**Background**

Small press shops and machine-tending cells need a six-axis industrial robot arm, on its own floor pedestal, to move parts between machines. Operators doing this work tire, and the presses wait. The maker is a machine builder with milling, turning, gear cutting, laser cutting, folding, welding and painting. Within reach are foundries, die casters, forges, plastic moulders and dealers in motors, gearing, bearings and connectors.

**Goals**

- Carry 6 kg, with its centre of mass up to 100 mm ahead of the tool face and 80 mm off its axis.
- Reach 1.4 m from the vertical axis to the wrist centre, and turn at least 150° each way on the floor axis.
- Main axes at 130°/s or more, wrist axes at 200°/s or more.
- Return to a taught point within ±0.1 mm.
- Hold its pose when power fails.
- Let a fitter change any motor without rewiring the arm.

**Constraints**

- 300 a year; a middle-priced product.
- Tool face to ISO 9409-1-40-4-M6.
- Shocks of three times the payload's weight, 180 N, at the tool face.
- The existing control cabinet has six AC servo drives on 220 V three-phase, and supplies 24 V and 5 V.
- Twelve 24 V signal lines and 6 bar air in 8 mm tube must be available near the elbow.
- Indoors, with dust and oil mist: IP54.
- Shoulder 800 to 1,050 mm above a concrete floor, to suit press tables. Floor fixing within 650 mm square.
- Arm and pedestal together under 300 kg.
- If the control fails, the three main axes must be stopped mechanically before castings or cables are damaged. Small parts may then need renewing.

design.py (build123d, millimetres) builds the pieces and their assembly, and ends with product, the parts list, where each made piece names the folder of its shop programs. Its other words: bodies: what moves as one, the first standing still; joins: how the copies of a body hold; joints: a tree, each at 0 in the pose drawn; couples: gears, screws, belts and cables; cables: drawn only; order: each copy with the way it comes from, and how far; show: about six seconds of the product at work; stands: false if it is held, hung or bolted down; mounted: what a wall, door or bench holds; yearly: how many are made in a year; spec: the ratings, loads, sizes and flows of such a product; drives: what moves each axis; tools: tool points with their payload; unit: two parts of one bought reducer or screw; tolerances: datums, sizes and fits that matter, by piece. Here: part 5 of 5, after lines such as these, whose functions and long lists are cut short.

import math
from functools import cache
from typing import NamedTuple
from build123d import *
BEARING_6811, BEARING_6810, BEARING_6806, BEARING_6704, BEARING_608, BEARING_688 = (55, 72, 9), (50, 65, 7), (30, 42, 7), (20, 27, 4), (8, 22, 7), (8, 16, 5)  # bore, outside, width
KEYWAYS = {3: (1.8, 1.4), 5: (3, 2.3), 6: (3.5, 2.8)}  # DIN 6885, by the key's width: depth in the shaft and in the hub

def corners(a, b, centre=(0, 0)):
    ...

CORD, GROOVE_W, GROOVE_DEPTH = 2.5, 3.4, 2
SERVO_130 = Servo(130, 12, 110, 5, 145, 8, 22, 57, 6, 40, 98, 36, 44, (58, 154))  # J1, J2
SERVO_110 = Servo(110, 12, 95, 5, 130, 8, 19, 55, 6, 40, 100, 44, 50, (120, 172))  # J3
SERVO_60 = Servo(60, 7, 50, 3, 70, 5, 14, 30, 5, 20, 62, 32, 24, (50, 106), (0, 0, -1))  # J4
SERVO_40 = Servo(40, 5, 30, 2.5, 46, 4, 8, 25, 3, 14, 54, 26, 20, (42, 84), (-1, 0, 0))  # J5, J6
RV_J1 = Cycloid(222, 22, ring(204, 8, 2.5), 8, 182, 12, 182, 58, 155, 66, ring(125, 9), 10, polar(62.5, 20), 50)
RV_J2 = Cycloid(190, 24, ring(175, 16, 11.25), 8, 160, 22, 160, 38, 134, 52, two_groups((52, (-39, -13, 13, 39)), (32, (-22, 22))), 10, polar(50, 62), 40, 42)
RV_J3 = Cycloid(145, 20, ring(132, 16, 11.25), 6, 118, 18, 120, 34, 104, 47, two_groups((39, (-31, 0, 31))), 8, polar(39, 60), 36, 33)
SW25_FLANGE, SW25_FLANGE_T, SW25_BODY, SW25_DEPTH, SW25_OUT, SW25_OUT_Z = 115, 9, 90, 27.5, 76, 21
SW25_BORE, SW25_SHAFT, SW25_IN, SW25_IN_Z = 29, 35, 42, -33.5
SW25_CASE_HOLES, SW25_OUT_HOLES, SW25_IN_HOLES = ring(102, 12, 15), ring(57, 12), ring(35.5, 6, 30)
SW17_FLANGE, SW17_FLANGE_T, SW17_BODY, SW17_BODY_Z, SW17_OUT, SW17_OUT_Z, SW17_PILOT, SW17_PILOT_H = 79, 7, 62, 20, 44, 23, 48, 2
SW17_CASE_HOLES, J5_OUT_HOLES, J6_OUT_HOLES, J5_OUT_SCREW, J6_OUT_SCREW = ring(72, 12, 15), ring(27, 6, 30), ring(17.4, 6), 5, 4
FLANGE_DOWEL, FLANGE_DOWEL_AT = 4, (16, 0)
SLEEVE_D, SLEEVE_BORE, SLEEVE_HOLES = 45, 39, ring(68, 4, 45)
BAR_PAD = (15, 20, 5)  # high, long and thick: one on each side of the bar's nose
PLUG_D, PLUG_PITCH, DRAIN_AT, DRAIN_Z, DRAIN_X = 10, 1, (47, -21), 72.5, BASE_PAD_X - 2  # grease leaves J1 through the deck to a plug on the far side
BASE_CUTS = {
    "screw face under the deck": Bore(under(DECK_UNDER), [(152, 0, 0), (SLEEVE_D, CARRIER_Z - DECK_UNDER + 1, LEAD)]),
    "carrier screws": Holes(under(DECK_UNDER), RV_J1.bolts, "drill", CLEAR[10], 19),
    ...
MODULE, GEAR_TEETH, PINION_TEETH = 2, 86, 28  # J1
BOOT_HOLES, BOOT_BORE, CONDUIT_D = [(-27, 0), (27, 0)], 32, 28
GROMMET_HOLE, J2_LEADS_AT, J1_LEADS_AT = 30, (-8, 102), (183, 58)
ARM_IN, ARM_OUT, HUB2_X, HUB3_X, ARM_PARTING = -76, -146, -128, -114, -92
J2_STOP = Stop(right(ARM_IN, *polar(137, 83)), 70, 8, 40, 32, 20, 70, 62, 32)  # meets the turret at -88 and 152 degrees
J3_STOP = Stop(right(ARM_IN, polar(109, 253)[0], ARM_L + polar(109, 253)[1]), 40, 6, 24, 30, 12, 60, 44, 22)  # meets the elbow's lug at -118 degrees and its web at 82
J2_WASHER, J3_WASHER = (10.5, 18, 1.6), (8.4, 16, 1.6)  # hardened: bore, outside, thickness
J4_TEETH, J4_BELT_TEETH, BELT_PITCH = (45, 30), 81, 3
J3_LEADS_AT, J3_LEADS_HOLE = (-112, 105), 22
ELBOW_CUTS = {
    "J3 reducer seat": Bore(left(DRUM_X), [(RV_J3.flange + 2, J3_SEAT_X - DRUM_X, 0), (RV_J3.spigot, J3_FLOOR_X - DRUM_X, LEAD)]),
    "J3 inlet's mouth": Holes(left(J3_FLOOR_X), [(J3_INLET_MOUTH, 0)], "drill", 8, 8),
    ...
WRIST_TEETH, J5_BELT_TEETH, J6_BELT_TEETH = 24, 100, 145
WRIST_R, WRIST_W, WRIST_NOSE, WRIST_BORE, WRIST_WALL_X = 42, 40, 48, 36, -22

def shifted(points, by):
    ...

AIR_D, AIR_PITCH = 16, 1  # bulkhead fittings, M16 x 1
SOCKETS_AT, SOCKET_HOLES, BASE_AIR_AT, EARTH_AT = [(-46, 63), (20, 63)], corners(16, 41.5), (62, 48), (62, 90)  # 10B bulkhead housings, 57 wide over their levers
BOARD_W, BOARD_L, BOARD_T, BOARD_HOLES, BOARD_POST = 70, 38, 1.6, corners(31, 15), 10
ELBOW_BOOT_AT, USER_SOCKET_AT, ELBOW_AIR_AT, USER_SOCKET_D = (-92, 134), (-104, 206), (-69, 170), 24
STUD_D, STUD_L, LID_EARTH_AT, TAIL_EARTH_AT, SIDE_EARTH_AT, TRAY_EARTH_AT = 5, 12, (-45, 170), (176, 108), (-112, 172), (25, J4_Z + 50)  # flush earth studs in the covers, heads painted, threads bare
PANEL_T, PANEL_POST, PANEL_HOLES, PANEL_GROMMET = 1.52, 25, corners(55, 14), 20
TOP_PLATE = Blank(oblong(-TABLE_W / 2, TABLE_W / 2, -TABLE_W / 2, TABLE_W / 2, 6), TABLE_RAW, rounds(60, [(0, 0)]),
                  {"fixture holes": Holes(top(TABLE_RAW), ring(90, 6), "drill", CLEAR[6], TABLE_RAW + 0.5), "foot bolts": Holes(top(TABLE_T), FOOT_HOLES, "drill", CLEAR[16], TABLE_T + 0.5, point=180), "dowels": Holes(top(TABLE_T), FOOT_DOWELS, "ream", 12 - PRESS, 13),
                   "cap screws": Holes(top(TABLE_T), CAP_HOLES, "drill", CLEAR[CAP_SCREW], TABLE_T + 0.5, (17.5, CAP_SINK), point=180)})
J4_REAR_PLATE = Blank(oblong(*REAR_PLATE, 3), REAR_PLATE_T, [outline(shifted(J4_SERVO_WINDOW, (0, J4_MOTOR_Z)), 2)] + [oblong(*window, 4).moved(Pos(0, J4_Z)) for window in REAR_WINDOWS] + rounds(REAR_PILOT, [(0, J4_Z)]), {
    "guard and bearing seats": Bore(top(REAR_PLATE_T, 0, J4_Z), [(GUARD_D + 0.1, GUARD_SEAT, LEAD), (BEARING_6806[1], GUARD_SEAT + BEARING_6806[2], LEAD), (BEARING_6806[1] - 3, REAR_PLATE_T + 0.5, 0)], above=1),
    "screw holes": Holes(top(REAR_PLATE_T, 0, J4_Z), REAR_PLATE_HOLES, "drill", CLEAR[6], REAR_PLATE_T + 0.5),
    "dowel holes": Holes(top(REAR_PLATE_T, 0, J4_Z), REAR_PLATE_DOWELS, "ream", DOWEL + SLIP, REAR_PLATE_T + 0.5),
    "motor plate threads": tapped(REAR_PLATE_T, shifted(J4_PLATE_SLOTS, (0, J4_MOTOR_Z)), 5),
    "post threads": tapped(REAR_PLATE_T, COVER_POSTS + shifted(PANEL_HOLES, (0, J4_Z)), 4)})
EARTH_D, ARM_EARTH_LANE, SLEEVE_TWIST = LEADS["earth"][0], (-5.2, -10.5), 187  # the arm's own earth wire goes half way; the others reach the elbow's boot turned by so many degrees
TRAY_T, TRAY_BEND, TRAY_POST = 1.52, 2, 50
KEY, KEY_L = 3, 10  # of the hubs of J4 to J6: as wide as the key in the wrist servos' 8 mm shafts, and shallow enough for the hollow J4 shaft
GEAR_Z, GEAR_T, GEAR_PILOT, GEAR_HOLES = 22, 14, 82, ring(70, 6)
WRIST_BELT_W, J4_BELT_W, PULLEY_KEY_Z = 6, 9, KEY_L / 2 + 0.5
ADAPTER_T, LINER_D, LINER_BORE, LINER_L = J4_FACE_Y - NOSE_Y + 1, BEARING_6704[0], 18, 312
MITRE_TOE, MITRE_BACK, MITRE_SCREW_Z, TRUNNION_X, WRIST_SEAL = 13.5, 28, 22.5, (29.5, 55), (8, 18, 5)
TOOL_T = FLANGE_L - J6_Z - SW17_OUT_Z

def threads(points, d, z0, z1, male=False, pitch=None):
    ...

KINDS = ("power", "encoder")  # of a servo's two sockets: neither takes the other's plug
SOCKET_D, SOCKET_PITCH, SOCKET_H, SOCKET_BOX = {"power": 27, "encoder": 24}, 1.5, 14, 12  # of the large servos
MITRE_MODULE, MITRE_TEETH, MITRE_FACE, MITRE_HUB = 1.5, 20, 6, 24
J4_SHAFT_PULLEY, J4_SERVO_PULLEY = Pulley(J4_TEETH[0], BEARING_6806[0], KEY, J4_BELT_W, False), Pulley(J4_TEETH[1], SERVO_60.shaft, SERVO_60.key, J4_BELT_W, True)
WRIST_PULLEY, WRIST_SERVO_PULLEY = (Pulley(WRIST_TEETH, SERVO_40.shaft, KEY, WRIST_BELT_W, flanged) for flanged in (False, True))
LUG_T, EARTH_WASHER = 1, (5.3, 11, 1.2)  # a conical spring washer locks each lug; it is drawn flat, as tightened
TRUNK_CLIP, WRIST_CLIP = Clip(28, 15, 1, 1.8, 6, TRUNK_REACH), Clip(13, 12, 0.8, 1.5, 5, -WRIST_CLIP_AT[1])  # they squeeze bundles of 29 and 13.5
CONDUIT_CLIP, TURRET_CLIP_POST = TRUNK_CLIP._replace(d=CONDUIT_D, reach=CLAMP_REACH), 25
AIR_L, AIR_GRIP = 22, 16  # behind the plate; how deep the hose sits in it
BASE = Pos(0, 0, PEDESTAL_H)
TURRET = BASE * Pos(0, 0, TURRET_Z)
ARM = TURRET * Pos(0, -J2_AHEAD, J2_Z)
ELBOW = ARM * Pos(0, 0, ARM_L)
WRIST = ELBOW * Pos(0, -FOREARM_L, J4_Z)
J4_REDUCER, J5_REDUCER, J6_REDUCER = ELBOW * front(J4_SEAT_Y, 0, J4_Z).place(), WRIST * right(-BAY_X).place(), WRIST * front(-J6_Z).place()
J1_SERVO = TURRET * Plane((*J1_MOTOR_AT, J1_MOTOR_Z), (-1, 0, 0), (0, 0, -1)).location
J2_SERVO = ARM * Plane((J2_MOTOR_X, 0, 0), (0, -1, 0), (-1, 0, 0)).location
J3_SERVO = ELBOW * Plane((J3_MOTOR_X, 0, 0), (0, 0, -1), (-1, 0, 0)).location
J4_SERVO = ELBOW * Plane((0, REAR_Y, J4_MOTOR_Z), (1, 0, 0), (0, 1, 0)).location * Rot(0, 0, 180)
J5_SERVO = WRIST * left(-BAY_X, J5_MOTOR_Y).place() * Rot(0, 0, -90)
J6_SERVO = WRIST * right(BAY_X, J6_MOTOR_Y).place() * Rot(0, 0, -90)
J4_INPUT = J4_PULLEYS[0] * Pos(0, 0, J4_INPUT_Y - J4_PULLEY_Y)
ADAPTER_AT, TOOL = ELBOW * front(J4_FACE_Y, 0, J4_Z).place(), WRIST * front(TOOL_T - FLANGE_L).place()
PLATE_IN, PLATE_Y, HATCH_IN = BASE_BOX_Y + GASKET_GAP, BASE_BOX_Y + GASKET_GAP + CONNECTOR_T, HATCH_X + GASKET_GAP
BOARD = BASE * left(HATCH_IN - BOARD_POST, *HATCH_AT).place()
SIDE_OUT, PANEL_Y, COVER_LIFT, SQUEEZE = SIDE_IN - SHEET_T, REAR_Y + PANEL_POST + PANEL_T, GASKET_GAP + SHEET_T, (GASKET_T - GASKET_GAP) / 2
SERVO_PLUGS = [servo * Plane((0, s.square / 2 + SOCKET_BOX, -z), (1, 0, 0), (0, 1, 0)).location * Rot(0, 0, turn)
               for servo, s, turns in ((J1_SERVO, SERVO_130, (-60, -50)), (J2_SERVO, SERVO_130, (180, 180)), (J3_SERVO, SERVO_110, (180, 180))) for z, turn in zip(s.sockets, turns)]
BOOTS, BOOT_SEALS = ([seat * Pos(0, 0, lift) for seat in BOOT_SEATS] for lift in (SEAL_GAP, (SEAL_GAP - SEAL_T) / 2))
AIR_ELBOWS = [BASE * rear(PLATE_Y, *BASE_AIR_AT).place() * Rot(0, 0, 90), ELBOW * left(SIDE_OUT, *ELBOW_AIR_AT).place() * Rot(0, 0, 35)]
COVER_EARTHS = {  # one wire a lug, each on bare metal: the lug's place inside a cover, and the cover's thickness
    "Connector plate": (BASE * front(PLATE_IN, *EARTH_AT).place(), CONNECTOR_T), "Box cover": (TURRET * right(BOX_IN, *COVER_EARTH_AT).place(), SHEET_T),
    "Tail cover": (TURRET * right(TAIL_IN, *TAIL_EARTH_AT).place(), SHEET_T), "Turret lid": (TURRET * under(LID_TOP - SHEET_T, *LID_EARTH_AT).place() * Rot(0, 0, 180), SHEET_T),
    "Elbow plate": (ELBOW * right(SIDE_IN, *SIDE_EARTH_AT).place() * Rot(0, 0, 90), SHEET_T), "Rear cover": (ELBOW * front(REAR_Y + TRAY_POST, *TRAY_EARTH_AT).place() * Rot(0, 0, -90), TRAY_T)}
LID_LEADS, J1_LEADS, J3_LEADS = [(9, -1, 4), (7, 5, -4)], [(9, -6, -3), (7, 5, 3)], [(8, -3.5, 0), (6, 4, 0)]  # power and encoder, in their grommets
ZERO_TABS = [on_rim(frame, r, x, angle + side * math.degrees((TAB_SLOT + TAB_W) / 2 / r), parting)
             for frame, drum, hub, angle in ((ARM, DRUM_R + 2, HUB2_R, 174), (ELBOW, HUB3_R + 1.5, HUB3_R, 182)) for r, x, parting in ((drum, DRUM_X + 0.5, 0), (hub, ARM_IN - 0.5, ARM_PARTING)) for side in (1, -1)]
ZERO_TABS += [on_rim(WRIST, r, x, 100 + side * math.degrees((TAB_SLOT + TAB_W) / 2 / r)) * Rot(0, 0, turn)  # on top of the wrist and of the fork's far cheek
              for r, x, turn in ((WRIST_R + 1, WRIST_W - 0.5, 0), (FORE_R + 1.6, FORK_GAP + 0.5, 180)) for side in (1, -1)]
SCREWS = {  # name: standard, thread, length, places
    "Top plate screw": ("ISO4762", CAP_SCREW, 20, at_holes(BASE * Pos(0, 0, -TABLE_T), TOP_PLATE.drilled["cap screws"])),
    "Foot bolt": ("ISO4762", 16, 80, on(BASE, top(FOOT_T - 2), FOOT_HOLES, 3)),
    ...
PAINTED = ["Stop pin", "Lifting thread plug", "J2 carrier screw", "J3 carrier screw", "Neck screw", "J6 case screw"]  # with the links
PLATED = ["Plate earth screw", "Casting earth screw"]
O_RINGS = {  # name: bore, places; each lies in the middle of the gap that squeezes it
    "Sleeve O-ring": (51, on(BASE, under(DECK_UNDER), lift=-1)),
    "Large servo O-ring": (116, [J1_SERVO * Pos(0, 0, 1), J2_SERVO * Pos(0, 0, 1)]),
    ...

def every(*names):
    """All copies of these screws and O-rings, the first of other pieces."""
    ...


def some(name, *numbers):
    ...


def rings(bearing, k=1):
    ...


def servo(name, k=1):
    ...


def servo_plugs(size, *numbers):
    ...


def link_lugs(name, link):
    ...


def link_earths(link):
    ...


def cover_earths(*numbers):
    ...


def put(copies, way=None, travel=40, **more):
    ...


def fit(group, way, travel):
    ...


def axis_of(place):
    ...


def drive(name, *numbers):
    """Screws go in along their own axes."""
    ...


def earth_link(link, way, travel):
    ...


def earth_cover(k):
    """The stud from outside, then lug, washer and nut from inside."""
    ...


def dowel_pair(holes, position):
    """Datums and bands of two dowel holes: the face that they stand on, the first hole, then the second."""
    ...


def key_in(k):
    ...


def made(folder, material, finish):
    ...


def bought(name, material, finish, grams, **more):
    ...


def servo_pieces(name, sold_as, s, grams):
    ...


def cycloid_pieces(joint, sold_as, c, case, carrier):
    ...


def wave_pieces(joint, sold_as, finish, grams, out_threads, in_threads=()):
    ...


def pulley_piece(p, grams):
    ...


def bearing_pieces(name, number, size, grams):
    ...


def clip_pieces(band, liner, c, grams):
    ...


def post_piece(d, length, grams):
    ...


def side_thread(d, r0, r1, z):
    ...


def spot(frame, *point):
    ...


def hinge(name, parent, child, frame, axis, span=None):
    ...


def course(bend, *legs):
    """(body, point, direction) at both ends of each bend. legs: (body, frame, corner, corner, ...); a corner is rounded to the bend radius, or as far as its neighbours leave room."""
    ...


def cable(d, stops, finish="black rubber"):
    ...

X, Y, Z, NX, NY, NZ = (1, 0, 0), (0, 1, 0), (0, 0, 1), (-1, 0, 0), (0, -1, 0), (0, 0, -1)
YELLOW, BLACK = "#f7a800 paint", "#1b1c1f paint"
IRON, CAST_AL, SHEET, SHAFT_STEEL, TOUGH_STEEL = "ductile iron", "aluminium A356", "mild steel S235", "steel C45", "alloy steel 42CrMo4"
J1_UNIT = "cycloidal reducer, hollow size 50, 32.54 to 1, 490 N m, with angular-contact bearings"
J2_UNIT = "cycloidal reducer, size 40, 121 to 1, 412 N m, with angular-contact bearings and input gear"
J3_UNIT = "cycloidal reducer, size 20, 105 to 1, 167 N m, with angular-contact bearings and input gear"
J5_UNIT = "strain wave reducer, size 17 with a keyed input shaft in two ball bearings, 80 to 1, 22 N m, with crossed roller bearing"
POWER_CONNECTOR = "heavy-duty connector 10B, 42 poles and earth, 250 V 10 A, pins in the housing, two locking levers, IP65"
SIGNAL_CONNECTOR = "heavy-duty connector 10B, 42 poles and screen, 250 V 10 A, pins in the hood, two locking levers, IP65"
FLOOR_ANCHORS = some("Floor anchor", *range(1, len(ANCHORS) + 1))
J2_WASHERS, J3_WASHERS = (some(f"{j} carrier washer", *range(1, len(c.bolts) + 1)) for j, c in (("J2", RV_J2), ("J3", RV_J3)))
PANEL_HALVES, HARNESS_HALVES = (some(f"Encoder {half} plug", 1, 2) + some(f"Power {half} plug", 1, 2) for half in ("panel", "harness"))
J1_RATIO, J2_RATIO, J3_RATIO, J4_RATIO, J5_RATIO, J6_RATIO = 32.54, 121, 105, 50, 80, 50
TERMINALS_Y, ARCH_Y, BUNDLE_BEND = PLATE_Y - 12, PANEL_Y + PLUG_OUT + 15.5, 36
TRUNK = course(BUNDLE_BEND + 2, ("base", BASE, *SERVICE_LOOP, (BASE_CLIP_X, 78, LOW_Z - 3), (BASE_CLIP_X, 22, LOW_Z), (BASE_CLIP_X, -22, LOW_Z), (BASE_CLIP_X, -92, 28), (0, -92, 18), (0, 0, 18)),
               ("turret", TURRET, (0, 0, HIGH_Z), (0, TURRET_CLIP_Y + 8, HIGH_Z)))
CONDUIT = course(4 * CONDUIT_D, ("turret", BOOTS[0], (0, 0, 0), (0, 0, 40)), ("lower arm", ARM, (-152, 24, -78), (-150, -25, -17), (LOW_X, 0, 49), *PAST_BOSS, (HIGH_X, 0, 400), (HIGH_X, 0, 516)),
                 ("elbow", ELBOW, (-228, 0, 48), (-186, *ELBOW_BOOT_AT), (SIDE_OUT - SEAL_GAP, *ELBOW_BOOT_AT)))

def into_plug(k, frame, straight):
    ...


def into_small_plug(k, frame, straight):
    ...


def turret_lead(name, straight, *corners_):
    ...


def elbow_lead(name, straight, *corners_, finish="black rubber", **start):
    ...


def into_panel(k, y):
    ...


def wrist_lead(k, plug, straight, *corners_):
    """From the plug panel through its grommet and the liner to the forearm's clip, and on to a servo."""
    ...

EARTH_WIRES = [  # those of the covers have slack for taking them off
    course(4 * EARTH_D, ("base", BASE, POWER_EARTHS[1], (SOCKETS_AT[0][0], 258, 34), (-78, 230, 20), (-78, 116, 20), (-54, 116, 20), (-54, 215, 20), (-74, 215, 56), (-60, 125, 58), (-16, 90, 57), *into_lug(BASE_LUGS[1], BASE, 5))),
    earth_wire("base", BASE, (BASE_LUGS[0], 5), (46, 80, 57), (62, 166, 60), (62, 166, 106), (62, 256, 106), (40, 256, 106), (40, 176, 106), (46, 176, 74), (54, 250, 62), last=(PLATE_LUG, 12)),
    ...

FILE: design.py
CABLES = [
    cable(CONDUIT_D, CONDUIT, "#1c1c1e fabric"),
    *[cable(EARTH_D, wire, "green and yellow plastic") for wire in EARTH_WIRES],
    cable(4, course(16, ("base", BOARD, (0, -13.5, BOARD_T), (0, -13.5, 30)), ("base", BASE, (52, 160, 88), (-40, 160, 92), (-40, 215, 100), (20, 235, 96), (20, TERMINALS_Y, 92))), "red plastic"),  # battery, with slack to take the hatch or the plate off
    turret_lead("J1 power", 95, (-12, 179, 55), *into_plug(0, TURRET, 35)),
    turret_lead("J1 encoder", 110, (-4, 188, 61), (59, 188, 61), *into_plug(1, TURRET, 22)),
    *[turret_lead(f"J2 {kind}", y - TRUNK[-1][1].Y, (x, y, 220), (x + 22, -10, 290), *into_plug(k, TURRET, 45))
      for k, kind, (x, y) in zip((2, 3), ("power", "encoder"), shifted([lead[1:] for lead in LID_LEADS], J2_LEADS_AT))],
    *[elbow_lead(f"J3 {kind}", 40, (0, J3_LEADS_AT[0] + y, J3_LEADS_AT[1]), (70, J3_LEADS_AT[0] + y, J3_LEADS_AT[1]), *into_plug(k, ELBOW, 47)) for k, kind, (_, y, _) in zip((4, 5), ("power", "encoder"), J3_LEADS)],
    # the J4 leads loop over the shaft's guard, so that their servo draws out of the rear plate with its plugs on
    elbow_lead("J4 power", 66, (-38, -104, 222), (36, -112, 222), (36, -112, 150), (10, -74, 154), (10, -36, 154), *into_small_plug(0, ELBOW, 8)),
    elbow_lead("J4 encoder", 70, (-32, -112, 216), (30, -120, 216), (30, -120, 148), *into_small_plug(1, ELBOW, 50)),
    elbow_lead("J5 encoder", 110, (38, -70, 150), *into_panel(0, -40)), elbow_lead("J5 power", 56, *into_panel(1, -56)),
    elbow_lead("J6 encoder", 56, *into_panel(2, -62)), elbow_lead("J6 power", 144, *into_panel(3, -70)),
    wrist_lead(0, 3, 38, (34, 205, -26)), wrist_lead(1, 2, 30, (-8, 205, -26)), wrist_lead(2, 5, 22, (-34, 236, 26)), wrist_lead(3, 4, 18, (8, 232, 26)),
    elbow_lead("user", 52, (-52, *USER_SOCKET_AT), (SIDE_OUT + 16, *USER_SOCKET_AT)),
    elbow_lead("air", 50, (SIDE_OUT + 50, *ELBOW_AIR_AT), (SIDE_OUT + AIR_L - AIR_GRIP, *ELBOW_AIR_AT), finish="blue plastic", end=(BASE_AIR_AT[0], PLATE_Y - AIR_L, BASE_AIR_AT[1]), grip=AIR_GRIP),
]

product = {
    "name": "Six-axis industrial robot arm, 6 kg, 1.4 m, on its pedestal",
    "yearly": 300,
    "pieces": {
        "Floor plate": made("floor_plate", SHEET, BLACK), "Column": made("column", SHEET, BLACK), "Column cap": made("column_cap", SHEET, BLACK), "Top plate": made("top_plate", SHEET, BLACK),
        "Base": made("base", IRON, BLACK), "Connector plate": made("connector_plate", SHEET, BLACK), "Battery board": made("battery_board", "FR4", "green plastic"),
        "Connector gasket": made("connector_gasket", "rubber NBR", "black rubber"), "Battery hatch": made("battery_hatch", SHEET, BLACK), "Hatch gasket": made("hatch_gasket", "rubber NBR", "black rubber"),
        "Stop bar": made("stop_bar", SHEET, BLACK), **{f"{link} boot seal": made(f"{link.lower()}_boot_seal", "rubber NBR", "black rubber") for link in ("Turret", "Elbow")},
        "Shoulder stop sleeve": made("shoulder_stop_sleeve", TOUGH_STEEL, "blackened steel"), "Stop sleeve": made("stop_sleeve", TOUGH_STEEL, "blackened steel"), "Zero tab": made("zero_tab", "aluminium 5052-H32", BLACK),
        **{f"{j} axis strip": made(f"{j.lower()}_axis_strip", "aluminium 5052-H32", "aluminium") for j in ("J1", "J2", "J3")},
        **{f"{name} gasket": made(f"{name.lower()}_gasket", "rubber NBR", "black rubber") for name in ("Box", "Tail", "Lid", "Elbow")}, "Rear gasket": made("rear_gasket", "foam", "black rubber"),
        "Plug panel": made("plug_panel", "steel DC01", "zinc steel"), "Shaft guard": made("shaft_guard", "aluminium 6061-T6", "aluminium"), "J4 hub": made("j4_hub", SHAFT_STEEL, "bright steel"),
        "Bearing carrier": made("bearing_carrier", "aluminium 6061-T6", YELLOW), "Mitre shim": made("mitre_shim", "free-cutting steel 11SMnPb30", "bright steel"),
        "Cable sleeve": made("cable_sleeve", SHAFT_STEEL, "bright steel"), "Centre gear": made("centre_gear", "case-hardening steel 16MnCr5", "bright steel"), "J1 pinion": made("j1_pinion", "case-hardening steel 16MnCr5", "bright steel"),
        "Turret": made("turret", IRON, YELLOW), "Box cover": made("box_cover", SHEET, BLACK), "Tail cover": made("tail_cover", SHEET, BLACK), "Turret lid": made("turret_lid", SHEET, BLACK),
        "Lower arm": made("lower_arm", CAST_AL, YELLOW), "Elbow": made("elbow", CAST_AL, YELLOW), "Elbow plate": made("elbow_plate", SHEET, BLACK),
        "Rear plate": made("rear_plate", "aluminium 6061-T6", BLACK), "Rear cover": made("rear_cover", "steel DC01", BLACK), "J4 motor plate": made("j4_motor_plate", SHEET, "zinc steel"),
        "J4 shaft": made("j4_shaft", SHAFT_STEEL, "bright steel"), "Forearm adapter": made("forearm_adapter", "aluminium 7075-T6", "aluminium"), "Cable liner": made("cable_liner", "stainless steel 304", "bright steel"),
        "Forearm": made("forearm", CAST_AL, YELLOW), "Forearm cover": made("forearm_cover", "aluminium 6061-T6", BLACK), "Cover gasket": made("cover_gasket", "rubber NBR", "black rubber"),
        "Wrist motor plate": made("wrist_motor_plate", SHEET, "zinc steel"), "Wrist housing": made("wrist_housing", CAST_AL, YELLOW), "Wrist trunnion": made("wrist_trunnion", SHAFT_STEEL, "bright steel"),
        "Cross shaft": made("cross_shaft", SHAFT_STEEL, "bright steel"), "Pulley spacer": made("pulley_spacer", "free-cutting steel 11SMnPb30", "bright steel"), "Tool flange": made("tool_flange", SHAFT_STEEL, "blackened steel"),
        **servo_pieces("Large", "AC servo motor 130, 220 V 1.8 kW, 6 N m, 3000 rpm, with shaft seal, 24 V brake and 17-bit multi-turn encoder", SERVO_130, 8200),
        **servo_pieces("J3", "AC servo motor 110, 220 V 0.8 kW, 2.5 N m, 3000 rpm, with shaft seal, 24 V brake and 17-bit multi-turn encoder", SERVO_110, 5200),
        **servo_pieces("J4", "AC servo motor 60, 220 V 200 W, 0.64 N m, 3000 rpm, with 24 V brake and 17-bit multi-turn encoder", SERVO_60, 1400),
        **servo_pieces("Wrist", "AC servo motor 40, 220 V 100 W, 0.32 N m, 3000 rpm, with 24 V brake and 17-bit multi-turn encoder", SERVO_40, 700),
        **cycloid_pieces("J1", J1_UNIT, RV_J1, 6000, 7700), **cycloid_pieces("J2", J2_UNIT, RV_J2, 3800, 5500), **cycloid_pieces("J3", J3_UNIT, RV_J3, 1900, 2800),
        "J1 reducer input": bought(J1_UNIT, "alloy steel", "bright steel", 1100, threads=threads(GEAR_HOLES, 5, GEAR_Z + 3, GEAR_Z - 9)),
        "J2 reducer input gear": bought(J2_UNIT, "alloy steel", "bright steel", 320), "J3 reducer input gear": bought(J3_UNIT, "alloy steel", "bright steel", 260),
        **wave_pieces("J4", "strain wave reducer, hollow-shaft size 25, 50 to 1, 39 N m, with crossed roller bearing", "grey steel", (1300, 550, 300), threads(SW25_OUT_HOLES, 4, SW25_OUT_Z, SW25_OUT_Z - 8), threads(SW25_IN_HOLES, 3, SW25_IN_Z, SW25_IN_Z + 5.5)),
        **wave_pieces("J5", J5_UNIT, "grey steel", (420, 150, 80), threads(J5_OUT_HOLES, J5_OUT_SCREW, SW17_OUT_Z, SW17_OUT_Z - 8)),
        **wave_pieces("J6", "strain wave reducer, short size 17, 50 to 1, 16 N m, with crossed roller bearing", YELLOW, (420, 150, 90), threads(J6_OUT_HOLES, J6_OUT_SCREW, SW17_OUT_Z, SW17_OUT_Z - 8)),
        **{f"J5 input bearing {ring_} ring": bought(J5_UNIT, "bearing steel", "ground steel", 2) for ring_ in ("outer", "inner")},
        "J4 servo pulley": pulley_piece(J4_SERVO_PULLEY, 22), "J4 shaft pulley": pulley_piece(J4_SHAFT_PULLEY, 32), "Wrist pulley": pulley_piece(WRIST_PULLEY, 11), "Wrist servo pulley": pulley_piece(WRIST_SERVO_PULLEY, 13),
        "Drive key": bought(f"parallel key DIN 6885 A {KEY} x {KEY} x {KEY_L}", "steel C45", "bright steel", 0.7),
        **{f"{j} belt": bought(f"toothed belt 3M, {teeth * BELT_PITCH} long, {width} wide, endless", "rubber", "black rubber", round(teeth * width / 150), flexible=True) for j, teeth, width in (("J4", J4_BELT_TEETH, J4_BELT_W), ("J5", J5_BELT_TEETH, WRIST_BELT_W), ("J6", J6_BELT_TEETH, WRIST_BELT_W))},
        "Mitre gear": bought("mitre gear, module 1.5, 20 teeth, bore 8 with a 3 mm keyway, hardened", "alloy steel", "blackened steel", 55, threads=[side_thread(4, 4 + KEYWAYS[KEY][1], MITRE_HUB / 2, MITRE_SCREW_Z)]),
        **bearing_pieces("Gear bearing", "6811", BEARING_6811, 83), **bearing_pieces("J4 bearing", "6806-2RS", BEARING_6806, 26), **bearing_pieces("Liner bearing", "6704-2RS", BEARING_6704, 6),
        **bearing_pieces("Shaft bearing", "608-2RS", BEARING_608, 12), **bearing_pieces("Wrist bearing", "6810-2RS", BEARING_6810, 52),
        "Floor anchor": bought("concrete anchor, size 12, with hexagon head and washer", "steel", "blackened steel", 34),
        "Liner bush": bought(f"split push-in cable bush, bore {LINER_BORE}", "PA6", "black plastic", 0.5), "Sleeve bush": bought(f"split push-in cable bush, bore {SLEEVE_BORE}", "PA6", "black plastic", 1.2),
        "Earth lug": bought("crimp ring terminal for a 5 mm screw, 2.5 mm2", "copper", "tin", 2), "Earth stud": {"bought": f"STUD M{STUD_D}x{STUD_L}", "finish": BLACK},
        "Earth washer": bought("conical spring washer DIN 6796 for M5, {} x {} x {}".format(*EARTH_WASHER), "spring steel", "zinc steel", 0.7),
        "Lip seal": bought("rotary shaft seal 45 x 62 x 8, type A, nbr", "rubber", "black rubber", 24), "Cross shaft seal": bought("rotary shaft seal 8 x 18 x 5, type A, nbr", "rubber", "black rubber", 2),
        "Grease plug": bought("screw plug DIN908 M10x1, steel, hexagon socket 5", "mild steel S235", YELLOW, 7, threads=threads([(0, 0)], PLUG_D, -1.5, -8, True, PLUG_PITCH)),
        "Sealing ring": bought("flat sealing ring DIN 7603 10 x 14 x 1, copper, for M10", "copper", "copper", 0.6),
        "Stop pad": bought("polyurethane rubber strip, {} x {} x {}, 90 Shore A".format(*BAR_PAD), "rubber", "black rubber", 2),
        **{name: bought(f"polyurethane rubber tube, {s.pad} outside, {s.length - 2} long, 90 Shore A", "rubber", "black rubber", grams) for name, s, grams in (("Shoulder stop pad", J2_STOP, 64), ("Arm stop pad", J3_STOP, 37))},
        **{f"{j} carrier washer": bought(f"hardened washer ISO {iso}, 300 HV, {size[0]} x {size[1]} x {size[2]}", "steel", YELLOW, 2) for j, iso, size in (("J2", 7092, J2_WASHER), ("J3", 7089, J3_WASHER))},
        **clip_pieces("Trunk clip band", "Trunk clip liner", TRUNK_CLIP, (18, 5)), **clip_pieces("Conduit clamp", "Conduit clamp liner", CONDUIT_CLIP, (18, 5)), **clip_pieces("Wrist clip band", "Wrist clip liner", WRIST_CLIP, (6, 2)),
        "Anchor grommet": bought("split rubber strain relief grommet for a 20 mm hole, four leads of 5 mm and one of 2.5", "rubber", "black rubber", 3),
        "Air fitting nut": bought("hex lock nut M16x1, 19 across flats, 2.5 high", "brass", "nickel", 3, threads=threads([(0, 0)], AIR_D, 0, 2.5, pitch=AIR_PITCH)),
        "Earth nut": {"bought": "ISO4032 M5"}, "Boot nut": {"bought": "ISO4032 M5"}, "Foot nut": {"bought": "ISO4032 M16", "finish": "blackened steel"}, "Foot washer": {"bought": "ISO7089 M16", "finish": "blackened steel"},
        "Dowel": {"bought": "ISO2338 6x16"}, "Flange dowel": {"bought": "ISO2338 4x10"}, "Foot dowel": {"bought": "ISO2338 12x28"}, "Diamond dowel": bought("diamond dowel pin 12 x 28, shank m6, head f7, hardened and ground", "steel", "ground steel", 19),
        "Board post": bought("hexagon standoff M3 x 10, tapped through", "brass", "nickel", 2, threads=threads([(0, 0)], 3, 0, BOARD_POST)),
        "Cover post": post_piece(4, TRAY_POST, 17), "Panel post": post_piece(4, PANEL_POST, 8), "Turret clip post": post_piece(6, TURRET_CLIP_POST, 17),
        "Small power plug": bought("angled servo power plug, 6 poles, keyed and latched, 250 V 6 A, on its lead", "PA6", "black plastic", 4),
        "Small encoder plug": bought("angled servo encoder plug, 9 poles, keyed and latched, 30 V 1 A, on its lead", "PA6", "black plastic", 4),
        **{f"Servo {kind} plug": bought(f"angled round {kind} plug M{SOCKET_D[kind]}, keyed, {rating}", "aluminium", "#26282a paint", 110, threads=threads([(0, 0)], SOCKET_D[kind], 0, SOCKET_H, pitch=SOCKET_PITCH))
           for kind, rating in zip(KINDS, ("6 poles, 500 V 23 A", "12 poles, 60 V 3 A"))},
        "Base socket": bought(POWER_CONNECTOR, "aluminium", "#9a9c98 paint", 200), "Base plug": bought(POWER_CONNECTOR, "aluminium", "#9a9c98 paint", 260),
        "Signal socket": bought(SIGNAL_CONNECTOR, "aluminium", "#9a9c98 paint", 200), "Signal plug": bought(SIGNAL_CONNECTOR, "aluminium", "#9a9c98 paint", 260),
        **{f"{kind} {half} plug": bought(f"wire-to-wire connector, {poles} poles in two rows at 3 mm, 250 V 5 A, keyed and latched, with panel barbs", "PA6 with brass contacts", "black plastic", 2)
           for kind, poles in (("Power", 6), ("Encoder", 8)) for half in ("panel", "harness")},
        "User socket": bought("round panel socket, 12 poles, M24 x 1.5, with its nut", "zinc", "nickel", 45, threads=threads([(0, 0)], USER_SOCKET_D, 0, -16, True, 1.5)),
        "User socket nut": bought("panel nut M24 x 1.5", "brass", "nickel", 10, threads=threads([(0, 0)], USER_SOCKET_D, 0, 4, pitch=1.5)),
        "Air fitting": bought("push-in bulkhead elbow M16x1, 8 mm tube at both ends, 10 bar", "brass", "#d9d9d4 plastic", 30, threads=threads([(0, 0)], AIR_D, 0, -AIR_L, True, AIR_PITCH)),
        "Conduit boot": bought("flanged conduit fitting for a 28 mm sleeve, with a drain slot", "PA6", "black plastic", 28),

        **{name: bought(f"rubber membrane grommet for a {hole} mm hole, wall {wall}", "rubber", "black rubber", 6) for name, hole, wall in (("Lid grommet", GROMMET_HOLE, 3), ("Turret grommet", GROMMET_HOLE, 9), ("Elbow grommet", J3_LEADS_HOLE, 8))},
        **{name: {"bought": f"ORING {bore:g}x{CORD}"} for name, (bore, _) in O_RINGS.items()},
        **{name: {"bought": f"{standard} M{d}x{length}", "finish": YELLOW if name in PAINTED else "zinc steel" if name in PLATED else "blackened steel"} for name, (standard, d, length, _) in SCREWS.items()},
    },
    "bodies": {
        "base": every("Floor plate", "Base"),
        "turret": every("Turret", "J1 reducer case", "J1 case screw", "J1 case O-ring", "Lip seal", "Gear bearing outer ring", "Stop pin", "Lifting thread plug", *servo("Large", 1), *servo("Large", 2), "J1 servo screw", "J2 servo screw",
                        "Large servo O-ring", *servo_plugs("Servo", 1, 2), "J2 reducer case", "J2 case screw", "J2 case O-ring", "Box cover", "Box gasket", "Box cover screw", "Tail cover", "Tail gasket", "Tail cover screw",
                        "Turret lid", "Lid gasket", "Lid screw", "Lid grommet", "Turret grommet", "Turret clip post", "Trunk clip band-2", "Trunk clip liner-2", "Trunk clamp screw-2", "Conduit boot-1", "Turret boot seal", "Turret boot screw",
                        *some("Grease plug", 2, 4), *some("Sealing ring", 2, 4), *link_earths("turret"), *cover_earths(2, 3, 4), *some("Zero tab", 1, 2), "J1 axis strip", "J2 axis strip"),
        "J1 input": every("J1 reducer input", "Centre gear", "Centre gear screw", "Gear bearing inner ring"),
        "J1 rotor": every("Large servo rotor-1", "J1 pinion", "Pinion set screw"),
        "J2 rotor": every("Large servo rotor-2", "J2 reducer input gear", "J2 input gear screw"),
        "lower arm": every("Lower arm", "J2 reducer carrier", "J3 reducer carrier", "J2 carrier screw", "J3 carrier screw", *J2_WASHERS, *J3_WASHERS, "J2 carrier O-ring", "J3 carrier O-ring", *some("Dowel", 2, 3),
                           *some("Grease plug", 3, 5), *some("Sealing ring", 3, 5), "Shoulder stop sleeve", "Shoulder stop pad", "Shoulder stop screw", "Stop sleeve", "Arm stop pad", "Arm stop screw",
                           *some("Conduit clamp", 1, 2), *some("Conduit clamp liner", 1, 2), "Clamp screw", *link_earths("lower arm"), *some("Zero tab", 3, 4, 7, 8), "J3 axis strip"),
        "elbow": every("Elbow", "J3 reducer case", "J3 case screw", "J3 case O-ring", *servo("J3"), "J3 servo screw", "J3 servo O-ring", *servo_plugs("Servo", 3), "Elbow grommet", "Elbow plate", "Elbow gasket", "Elbow plate screw",
                       "User socket", "User socket nut", "Conduit boot-2", "Elbow boot seal", "Elbow boot screw", *some("Boot nut", 1, 2), "Air fitting-2", "Air fitting nut-2", "Rear plate", "Rear plate screw", *some("Dowel", 4, 5), "Shaft guard",
                       *some("Panel post", 1, 2, 3, 4), "Plug panel", "Panel screw", "Anchor grommet", *PANEL_HALVES, *HARNESS_HALVES, *link_earths("elbow"), *cover_earths(5, 6), "Grease plug-6", "Sealing ring-6",
                       *some("Cover post", 1, 2, 3, 4), "Rear gasket", "Rear cover", "Rear cover screw", *some("Zero tab", 5, 6),
                       *servo("J4"), *servo_plugs("Small", 1), "J4 motor plate", "J4 servo screw", "J4 plate screw", "J4 belt", "J4 bearing outer ring", "J4 reducer housing", "J4 case screw"),
        "J3 rotor": every("J3 servo rotor", "J3 reducer input gear", "J3 input gear screw"),
        "J4 input": every("J4 reducer wave generator", "J4 hub", "J4 shaft screw", "J4 shaft", *some("Drive key", 1, 2), "Liner bearing outer ring", "J4 bearing inner ring", "J4 shaft pulley", "J4 shaft set screw"),
        "J4 rotor": every("J4 servo rotor", "J4 servo pulley", "J4 servo set screw"),
        "forearm": every("Forearm", "J4 reducer flexspline", "Forearm adapter", "Adapter screw", "Cable liner", *some("Liner bush", 1, 2), "Liner bearing inner ring", "Dowel-6", "Neck screw",
                         *some("Cover gasket", 1, 2), *some("Forearm cover", 1, 2), "Near cover screw", "Far cover screw", "Wrist clip band", "Wrist clip liner", "Wrist clip screw", *link_earths("forearm"),
                         *servo("Wrist", 1), *servo("Wrist", 2), *servo_plugs("Small", 2, 3), *some("Wrist motor plate", 1, 2), "J5 servo screw", "J6 servo screw", "J5 plate screw", "J6 plate screw", "J5 belt", "J6 belt",
                         "J5 reducer housing", "J5 input bearing outer ring-1", "J5 case screw", "Wrist bearing outer ring", *some("Zero tab", 11, 12)),
        "J5 input": every("J5 reducer wave generator", *some("J5 input bearing inner ring", 1, 2), "Drive key-3", "Wrist pulley-1", "Pulley set screw-1"),
        "J5 rotor": every("Wrist servo rotor-1", "Wrist servo pulley-1", "Pulley set screw-2"),
        "J6 rotor": every("Wrist servo rotor-2", "Wrist servo pulley-2", "Pulley set screw-4"),
        "wrist": every("Wrist housing", "J5 reducer flexspline", "J5 input bearing outer ring-2", "J5 output screw", "J5 output O-ring", "Wrist trunnion", "Trunnion screw", "Trunnion O-ring", "Cross shaft seal", "Wrist bearing inner ring",
                       *some("Shaft bearing outer ring", 1, 2, 3, 4), "Bearing carrier", "Bearing carrier O-ring", "J6 reducer housing", "J6 case screw", *some("Grease plug", 7, 8), *some("Sealing ring", 7, 8), *some("Zero tab", 9, 10)),
        "cross shaft": every("Cross shaft", *some("Shaft bearing inner ring", 1, 2), *some("Drive key", 4, 5), "Pulley spacer", "Wrist pulley-2", "Pulley set screw-3", "Mitre gear-1", "Mitre set screw-1"),
        "J6 input": every("J6 reducer wave generator", *some("Shaft bearing inner ring", 3, 4), "Mitre shim", "Drive key-6", "Mitre gear-2", "Mitre set screw-2"),
        "flange": every("Tool flange", "J6 reducer flexspline", "Flange screw", "Flange dowel"),
    },
    "joins": [
        ["Column-1", "Floor plate-1", "weld"], ["Column-1", "Column cap-1", "weld"],  # fillet welds all round
        ["Cable liner-1", "Forearm adapter-1", "glue"], ["Shaft guard-1", "Rear plate-1", "glue"],  # retaining compound; the liner cures with its rear end in its bearing
        ["Rear gasket-1", "Rear plate-1", "glue"],  # self-adhesive
        *[[f"Zero tab-{k + 1}", link, "glue"] for k, link in enumerate(link for link in every("Turret", "Lower arm", "Elbow", "Lower arm", "Wrist housing", "Forearm") for _ in range(2))],  # set to a blade at calibration
        *[[f"J{k + 1} axis strip-1", link, "glue"] for k, link in enumerate(every("Turret", "Turret", "Lower arm"))],
        ["Lip seal-1", "Turret-1", "press"], ["Cross shaft seal-1", "Wrist trunnion-1", "press"],
        *[[copy, "Cable liner-1", "press"] for copy in some("Liner bush", 1, 2)], *[[copy, "Cable sleeve-1", "press"] for copy in some("Sleeve bush", 1, 2)],
        ["Gear bearing inner ring-1", "Centre gear-1", "press"], ["J4 bearing inner ring-1", "J4 shaft-1", "press"], ["Liner bearing outer ring-1", "J4 shaft-1", "press"], ["Wrist bearing inner ring-1", "Wrist trunnion-1", "press"],
        *[[copy, "Cross shaft-1", "press"] for copy in some("Shaft bearing inner ring", 1, 2)], *[[copy, "J6 reducer wave generator-1", "press"] for copy in some("Shaft bearing inner ring", 3, 4)],
        *[[copy, "Elbow-1", "press"] for copy in some("Dowel", 4, 5)], *[[copy, "Top plate-1", "press"] for copy in every("Foot dowel", "Diamond dowel")],
        *[[f"Dowel-{k}", f"J{k} reducer carrier-1", "press"] for k in (1, 2, 3)], ["Flange dowel-1", "J6 reducer flexspline-1", "press"],
        *[[copy, "Stop bar-1", "glue"] for copy in some("Stop pad", 1, 2)], ["Shoulder stop pad-1", "Shoulder stop sleeve-1", "press"], ["Arm stop pad-1", "Stop sleeve-1", "press"],
        *[[f"Earth stud-{k + 1}", cover, "press"] for k, cover in enumerate(every(*COVER_EARTHS)[2:])],
        *[[copy, "Plug panel-1", "snap"] for copy in every("Anchor grommet", *PANEL_HALVES)],
        *[[plug, motor, "snap"] for k, name in enumerate((("J4", 1), ("Wrist", 1), ("Wrist", 2))) for plug, motor in zip(servo_plugs("Small", k + 1), servo(*name)[::2])],
    ],
    "joints": [  # the ranges are the controller's; the padded stops of J1 to J3 lie 2 to 7 degrees beyond them
        hinge("J1", "base", "turret", TURRET, Z, (-165, 165)), hinge("J2", "turret", "lower arm", ARM * Pos(ARM_IN, 0, 0), X, (-85, 150)), hinge("J3", "lower arm", "elbow", ELBOW * Pos(ARM_IN, 0, 0), X, (-115, 75)),
        hinge("J4", "elbow", "forearm", ADAPTER_AT, NY, (-180, 180)), hinge("J5", "forearm", "wrist", WRIST, X, (-120, 120)), hinge("J6", "wrist", "flange", TOOL, NY, (-360, 360)),
        hinge("J1 input", "turret", "J1 input", TURRET, Z), hinge("J1 rotor", "turret", "J1 rotor", J1_SERVO, Z), hinge("J2 rotor", "turret", "J2 rotor", J2_SERVO, X), hinge("J3 rotor", "elbow", "J3 rotor", J3_SERVO, X),
        hinge("J4 input", "elbow", "J4 input", J4_INPUT, NY), hinge("J4 rotor", "elbow", "J4 rotor", J4_SERVO, NY), hinge("J5 input", "forearm", "J5 input", J5_REDUCER, X), hinge("J5 rotor", "forearm", "J5 rotor", J5_SERVO, X),
        hinge("J6 input", "wrist", "J6 input", J6_REDUCER, NY), hinge("cross shaft", "wrist", "cross shaft", WRIST * Pos(WRIST_W, 0, 0), X), hinge("J6 rotor", "forearm", "J6 rotor", J6_SERVO, X),
    ],
    "couples": [
        {"follows": "J1 input", "drive": "J1", "ratio": -J1_RATIO, "between": ["J1 reducer input-1", "J1 reducer carrier-1"], "unit": True},
        {"follows": "J1 rotor", "drive": "J1 input", "ratio": -GEAR_TEETH / PINION_TEETH, "between": ["J1 pinion-1", "Centre gear-1"]},
        {"follows": "J2 rotor", "drive": "J2", "ratio": J2_RATIO, "between": ["J2 reducer input gear-1", "J2 reducer carrier-1"], "unit": True},
        {"follows": "J3 rotor", "drive": "J3", "ratio": -J3_RATIO, "between": ["J3 reducer input gear-1", "J3 reducer carrier-1"], "unit": True},
        {"follows": "J4 input", "drive": "J4", "ratio": -J4_RATIO, "between": ["J4 reducer wave generator-1", "J4 reducer flexspline-1"], "unit": True},
        {"follows": "J4 rotor", "drive": "J4 input", "between": ["J4 servo pulley-1", "J4 shaft pulley-1"], "belt": "J4 belt-1"},
        {"follows": "J5 input", "drive": "J5", "ratio": -J5_RATIO, "between": ["J5 reducer wave generator-1", "J5 reducer flexspline-1"], "unit": True},
        {"follows": "J5 rotor", "drive": "J5 input", "between": ["Wrist servo pulley-1", "Wrist pulley-1"], "belt": "J5 belt-1"},
        {"follows": "J6 input", "drive": "J6", "ratio": -J6_RATIO, "between": ["J6 reducer wave generator-1", "J6 reducer flexspline-1"], "unit": True},
        {"follows": "cross shaft", "drive": "J6 input", "ratio": -1, "between": ["Mitre gear-1", "Mitre gear-2"]},
        {"follows": "J6 rotor", "drive": "cross shaft", "between": ["Wrist servo pulley-2", "Wrist pulley-2"], "belt": "J6 belt-1"},
    ],
    # rated and peak: the lesser of the reducer's rating and the servo's torque x ratio x efficiency (0.8 cycloidal, 0.7 strain wave, 0.97 each belt or gear pair)
    "drives": [
        {"joint": "J1", "by": ["Large servo stator-1", "Large servo rotor-1"], "rated": 465, "peak": 1225, "speed": 170, "brake": True},
        {"joint": "J2", "by": ["Large servo stator-2", "Large servo rotor-2"], "rated": 412, "peak": 1029, "speed": 148, "brake": True},
        {"joint": "J3", "by": ["J3 servo stator-1", "J3 servo rotor-1"], "rated": 167, "peak": 412, "speed": 170, "brake": True},
        {"joint": "J4", "by": ["J4 servo stator-1", "J4 servo rotor-1"], "rated": 32, "peak": 97, "speed": 240, "brake": True},
        {"joint": "J5", "by": ["Wrist servo stator-1", "Wrist servo rotor-1"], "rated": 17, "peak": 43, "speed": 225, "brake": True},
        {"joint": "J6", "by": ["Wrist servo stator-2", "Wrist servo rotor-2"], "rated": 10.5, "peak": 31, "speed": 360, "brake": True, "with": "J5"},
    ],
    "tools": [{"on": "Tool flange-1", "at": spot(TOOL, 0, 0, TOOL_T), "payload_kg": 6}],
    "cables": CABLES,
    "order": [  # each "wound" belt is endless, and is slipped over its plain pulley before its servo is drawn back in the slots
        put("Floor plate"), put("Column", Z), put("Column cap", Z), put("Top plate", Z), drive("Top plate screw"), put(FLOOR_ANCHORS, Z, 20), put(["Foot dowel", "Diamond dowel"], Z, 20),
        {"group": "J1 reducer", "steps": [put(["J1 reducer case", "J1 reducer carrier", "J1 reducer input"]), put("J1 case O-ring", Z, 15), put("J1 carrier O-ring", NZ, 10), put("Dowel-1", NZ, 15),
                                          put("Centre gear", Z, 10), drive("Centre gear screw"), put(rings("Gear bearing"), Z, 15)]},
        {"group": "turret", "steps": [put("Turret"), put("Lip seal", NZ, 75), fit("J1 reducer", NZ, 65), drive("J1 case screw"), drive("Stop pin"), put("Sealing ring-2", Z, 10), put("Grease plug-2", Z, 15),
                                      put("Sealing ring-4", X, 10), put("Grease plug-4", X, 15), *earth_link("turret", Z, 90), put("Turret clip post", Z, 100)]},
        {"group": "stop bar", "steps": [put("Stop bar"), put("Stop pad-1", X, 10), put("Stop pad-2", NX, 10)]},
        {"group": "sleeve", "steps": [put("Cable sleeve"), put("Sleeve bush-1", NZ, 10), put("Sleeve bush-2", Z, 10)]},
        {"group": "base", "steps": [
            put("Base"), drive("Fixture plug"), fit("stop bar", Z, 25), drive("Base stop screw"), put("Sealing ring-1", X, 10), put("Grease plug-1", X, 15),
            fit("turret", Z, 90), drive("J1 carrier screw"), put("Sleeve O-ring", NZ, 80), fit("sleeve", NZ, 230), drive("Sleeve screw"),
            *earth_link("base", NZ, 70), put(["Trunk clip band-1", "Trunk clip liner-1"], NZ, 70), drive("Trunk clamp screw", 1)]},  # the trunk is laid through J1 and clipped before the base is set down
        fit("base", Z, 40), put(some("Foot washer", 1, 2, 3, 4), Z, 30), drive("Foot bolt"), put(some("Foot washer", 5, 6, 7, 8), NZ, 40), put(some("Foot nut", 1, 2, 3, 4), NZ, 40),
        put("Large servo O-ring-1", Z, 20),
        {"group": "J1 servo", "steps": [put([*servo("Large", 1), "Large servo rotor-1"]), put("J1 pinion", NZ, 55), drive("Pinion set screw")]},
        fit("J1 servo", Z, 70), drive("J1 servo screw"),
        {"group": "J2 reducer", "steps": [put(["J2 reducer case", "J2 reducer carrier"]), put("J2 case O-ring", X, 20), put("J2 carrier O-ring", NX, 10), put("Dowel-2", NX, 15)]},
        fit("J2 reducer", NX, 80), drive("J2 case screw"), put("Large servo O-ring-2", X, 20),
        {"group": "J2 servo", "steps": [put([*servo("Large", 2), "Large servo rotor-2"]), put("J2 reducer input gear", NX, 55), drive("J2 input gear screw")]},
        fit("J2 servo", X, 100), drive("J2 servo screw"), drive("Lifting thread plug"),
        {"group": "lower arm", "steps": [put("Lower arm"), put(["Shoulder stop sleeve", "Stop sleeve"], X, 15), put(["Shoulder stop pad", "Arm stop pad"], X, 35), drive("Shoulder stop screw"), drive("Arm stop screw"),
                                         *[put([f"Conduit clamp-{k}", f"Conduit clamp liner-{k}"], NX, 50) for k in (1, 2)], drive("Clamp screw"), *earth_link("lower arm", NX, 50)]},
        fit("lower arm", NX, 60), put(J2_WASHERS, NX, 40), drive("J2 carrier screw"), put("Sealing ring-3", NX, 40), put("Grease plug-3", NX, 40),
        {"group": "J3 reducer", "steps": [put(["J3 reducer case", "J3 reducer carrier"]), put("J3 case O-ring", X, 20), put("J3 carrier O-ring", NX, 10), put("Dowel-3", NX, 15)]},
        {"group": "J3 servo", "steps": [put([*servo("J3"), "J3 servo rotor"]), put("J3 reducer input gear", NX, 55), drive("J3 input gear screw")]},
        {"group": "J4 reducer", "steps": [put(["J4 reducer housing", "J4 reducer flexspline", "J4 reducer wave generator"]), put("J4 hub", Y, 20), drive("J4 shaft screw")]},
        {"group": "J4 shaft", "steps": [put("J4 shaft"), put(rings("Liner bearing"), Y, 10), put(rings("J4 bearing"), Y, 35), put("Rear plate", Y, 40), key_in(1), put("Shaft guard", NY, 220), key_in(2),
                                        put("J4 shaft pulley", Y, 30), drive("J4 shaft set screw")]},
        {"group": "J4 servo", "steps": [put([*servo("J4"), "J4 servo rotor"]), put("J4 motor plate", Y, 40), drive("J4 servo screw"), put("J4 servo pulley", Y, 30), drive("J4 servo set screw"), put(servo_plugs("Small", 1), Z, 10)]},
        {"group": "liner", "steps": [put("Cable liner"), put("Liner bush-1", Y, 10), put("Liner bush-2", NY, 10)]},
        {"group": "plug panel", "steps": [put("Plug panel"), put("Anchor grommet", Y, 10), put(PANEL_HALVES, Y, 20), put(HARNESS_HALVES, NY, 15)]},
        {"group": "elbow", "steps": [
            put("Elbow"), put("Elbow grommet", X, 20), put("Sealing ring-6", Y, 10), put("Grease plug-6", Y, 15), fit("J3 reducer", NX, 80), drive("J3 case screw"), put("J3 servo O-ring", X, 20), fit("J3 servo", X, 100), drive("J3 servo screw"),
            fit("J4 reducer", NY, 100), drive("J4 case screw"), put(some("Dowel", 4, 5), Y, 15), fit("J4 shaft", Y, 220), drive("Rear plate screw"), *earth_link("elbow", Y, 20),
            fit("J4 servo", Y, 160), put("J4 belt", in_place="wound"), drive("J4 plate screw"), put("Forearm adapter", NY, 30), drive("Adapter screw"), put("Dowel-6", NY, 15), fit("liner", NY, 330),
            put("Rear gasket", Y, 30), put(some("Panel post", 1, 2, 3, 4), Y, 15), fit("plug panel", Y, 30), drive("Panel screw"), put(some("Cover post", 1, 2, 3, 4), Y, 15)]},
        fit("elbow", X, 60), put(J3_WASHERS, NX, 40), drive("J3 carrier screw"), put("Sealing ring-5", NX, 40), put("Grease plug-5", NX, 40),
        {"group": "J5 reducer", "steps": [put(["J5 reducer housing", "J5 reducer flexspline", "J5 reducer wave generator", *rings("J5 input bearing", 1), *rings("J5 input bearing", 2)]),
                                          key_in(3), put("Wrist pulley-1", NX, 20), drive("Pulley set screw", 1)]},
        # the 608s are pressed on by their inner rings while the far end of their shaft stands bare on the anvil; their outer rings slide into their seats
        {"group": "cross shaft", "steps": [put("Cross shaft"), put(rings("Shaft bearing", 1), X, 50)]},
        {"group": "trunnion", "steps": [
            put("Wrist trunnion"), put(rings("Wrist bearing"), NX, 30), put("Trunnion O-ring", NX, 10), put("Cross shaft seal", NX, 20), fit("cross shaft", NX, 55), put(rings("Shaft bearing", 2), X, 30),
            key_in(4), put("Mitre gear-1", NX, 20), drive("Mitre set screw", 1), put("Pulley spacer", X, 25), key_in(5), put("Wrist pulley-2", X, 20), drive("Pulley set screw", 3)]},
        {"group": "J6 input", "steps": [put("J6 reducer wave generator"), put(rings("Shaft bearing", 4), Y, 45), put("Bearing carrier", Y, 45), put(rings("Shaft bearing", 3), Y, 30),
                                        put("Mitre shim", Y, 20), key_in(6), put("Mitre gear-2", Y, 20), drive("Mitre set screw", 2)]},
        {"group": "J6 reducer", "steps": [put(["J6 reducer housing", "J6 reducer flexspline"]), put("Flange dowel", NY, 10)]},
        *[{"group": f"{j} servo", "steps": [put([*servo("Wrist", k), f"Wrist servo rotor-{k}"]), put(f"Wrist motor plate-{k}", way, 35), drive(f"{j} servo screw"), put(f"Wrist servo pulley-{k}", way, 20), drive("Pulley set screw", 2 * k),
                                            put(servo_plugs("Small", k + 1), Y, 10)]} for j, k, way in (("J5", 1, NX), ("J6", 2, X))],
        {"group": "wrist housing", "steps": [put("Wrist housing"), put("J5 output O-ring", NX, 20), put(some("Sealing ring", 7, 8), NZ, 15), put(some("Grease plug", 7, 8), NZ, 20)]},
        {"group": "forearm", "steps": [
            put("Forearm"), fit("wrist housing", NY, 110), fit("J5 reducer", NX, 45), drive("J5 case screw"), drive("J5 output screw"), fit("trunnion", X, 60), drive("Trunnion screw"),
            put("Bearing carrier O-ring", NY, 10), fit("J6 input", NY, 60), fit("J6 reducer", NY, 25), drive("J6 case screw"), put("Tool flange", NY, 15), drive("Flange screw"),
            fit("J5 servo", NX, 125), put("J5 belt", in_place="wound"), drive("J5 plate screw"), fit("J6 servo", X, 125), put("J6 belt", in_place="wound"), drive("J6 plate screw")]},
        fit("forearm", NY, 30), *[put(some("Neck screw", 2 * k + 1, 2 * k + 2), path=[[0, -30, 0], [x, 0, z]]) for k, (x, z) in enumerate(corners(40, 40))],
        put(link_lugs("Earth lug", "forearm"), path=[[-20, 5, 0], [-60, 0, 0]]), *earth_link("forearm", NX, 80)[1:], put(["Wrist clip band", "Wrist clip liner"], NX, 80), drive("Wrist clip screw"),
        put("Cover gasket-1", NX, 25), put("Forearm cover-1", NX, 25), drive("Near cover screw"), put("Cover gasket-2", X, 25), put("Forearm cover-2", X, 25), drive("Far cover screw"),
        {"group": "elbow plate", "steps": [put("Elbow plate"), *earth_cover(5), put("User socket", NX, 25), put("User socket nut", X, 20), put("Air fitting-2", NX, 30), put("Air fitting nut-2", X, 25),
                                           put("Elbow boot seal", NX, 10), put("Conduit boot-2", NX, 15), drive("Elbow boot screw"), put(some("Boot nut", 1, 2), X, 12)]},
        {"group": "rear cover", "steps": [put("Rear cover"), *earth_cover(6)]},
        put("Elbow gasket", NX, 10), fit("elbow plate", NX, 30), drive("Elbow plate screw"), fit("rear cover", Y, 75), drive("Rear cover screw"),
        put("Turret grommet", X, 20), put("Turret boot seal", axis_of(BOOTS[0]), 10), put("Conduit boot-1", axis_of(BOOTS[0]), 12), drive("Turret boot screw"), put(["Trunk clip band-2", "Trunk clip liner-2"], path=[[-12, 0, 2], [0, 0, 70]]), drive("Trunk clamp screw", 2),
        {"group": "lid", "steps": [put("Turret lid"), *earth_cover(4), put("Lid grommet", Z, 15)]},
        {"group": "tail cover", "steps": [put("Tail cover"), *earth_cover(3)]},
        {"group": "box cover", "steps": [put("Box cover"), *earth_cover(2)]},
        put("Lid gasket", Z, 10), fit("lid", Z, 20), drive("Lid screw"), put("Tail gasket", NX, 10), fit("tail cover", NX, 20), drive("Tail cover screw"), put("Box gasket", NX, 10), fit("box cover", NX, 30), drive("Box cover screw"),
        *[put(servo_plugs("Servo", k + 1), axis_of(place), 20) for k, place in enumerate(SERVO_PLUGS[::2])],
        {"group": "connector plate", "steps": [put("Connector plate"), put(["Base socket", "Signal socket"], Y, 25), drive("Socket screw"), *earth_cover(1),
                                               put("Air fitting-1", Y, 30), put("Air fitting nut-1", NY, 25)]},
        put("Connector gasket", Y, 10), fit("connector plate", Y, 150), drive("Connector plate screw"), put(["Base plug", "Signal plug"], Y, 30),
        {"group": "hatch", "steps": [put("Battery hatch"), put(some("Board post", 1, 2, 3, 4), NX, 10), drive("Board post screw"), put("Battery board", NX, 10), drive("Board screw")]},
        put("Hatch gasket", X, 10), fit("hatch", X, 40), drive("Hatch screw"),
        *[put(f"Zero tab-{k + 1}", axis_of(place), 10) for k, place in enumerate(ZERO_TABS)], put(["J1 axis strip", "J2 axis strip", "J3 axis strip"], NY, 20),
    ],
    "show": [
        {"move": {"J1": -60, "J2": 35, "J3": 10, "J5": 45}, "seconds": 1.2}, {"move": {"J2": 55, "J3": 5, "J5": 30, "J6": 90}, "seconds": 0.7},
        {"move": {"J1": 10, "J2": -15, "J3": -15, "J4": 120, "J5": -60}, "seconds": 1.3}, {"move": {"J1": 110, "J2": 45, "J3": 15, "J4": 0, "J5": 30, "J6": -180}, "seconds": 1.5},
        {"move": {"J1": 0, "J2": 0, "J3": 0, "J5": 0, "J6": 0}, "seconds": 1.3},
    ],
    "tolerances": {  # each pair of dowel holes is reamed in one set-up; they, and the dowel hole of the tool flange, are gauged on every piece
        "Top plate": dowel_pair(TOP_PLATE.drilled["dowels"], 0.03), "Base": dowel_pair(BASE_CUTS["foot dowels"], 0.03),
        "Elbow": dowel_pair(ELBOW_CUTS["rear plate dowels"], 0.02), "Rear plate": dowel_pair(J4_REAR_PLATE.drilled["dowel holes"], 0.02),
        "Tool flange": {"datums": [[0, SW17_OUT / 2 - 3, 0], [0, SW17_OUT / 2, -0.75]], "features": [{"at": [*FLANGE_DOWEL_AT, 3], "size": "H7", "position": 0.02}]},
    },
    "stands": False, "mounted": ["Floor plate-1", *FLOOR_ANCHORS],
    # ip: every cover lies on a gasket, leads leave by grommets and by the seals under the boots, and the pedestal closes the base from below
    "spec": {"grams": 230000, "volts": 220, "ip": 54, "mates": [["Tool flange-1", "PCD 40"]],
             "flows": [{"of": "air", "bar": 6, "in": spot(AIR_ELBOWS[0], 18, 0, 14), "out": spot(AIR_ELBOWS[1], 18, 0, 14), "bore": 5}],  # the user's line; its hose stands among the cables
             "loads": [{"on": "Tool flange-1", "newtons": 180, "way": [0, 0, -1], "at": spot(TOOL, 0, 0, TOOL_T)}]},  # the payload at three times its weight
}
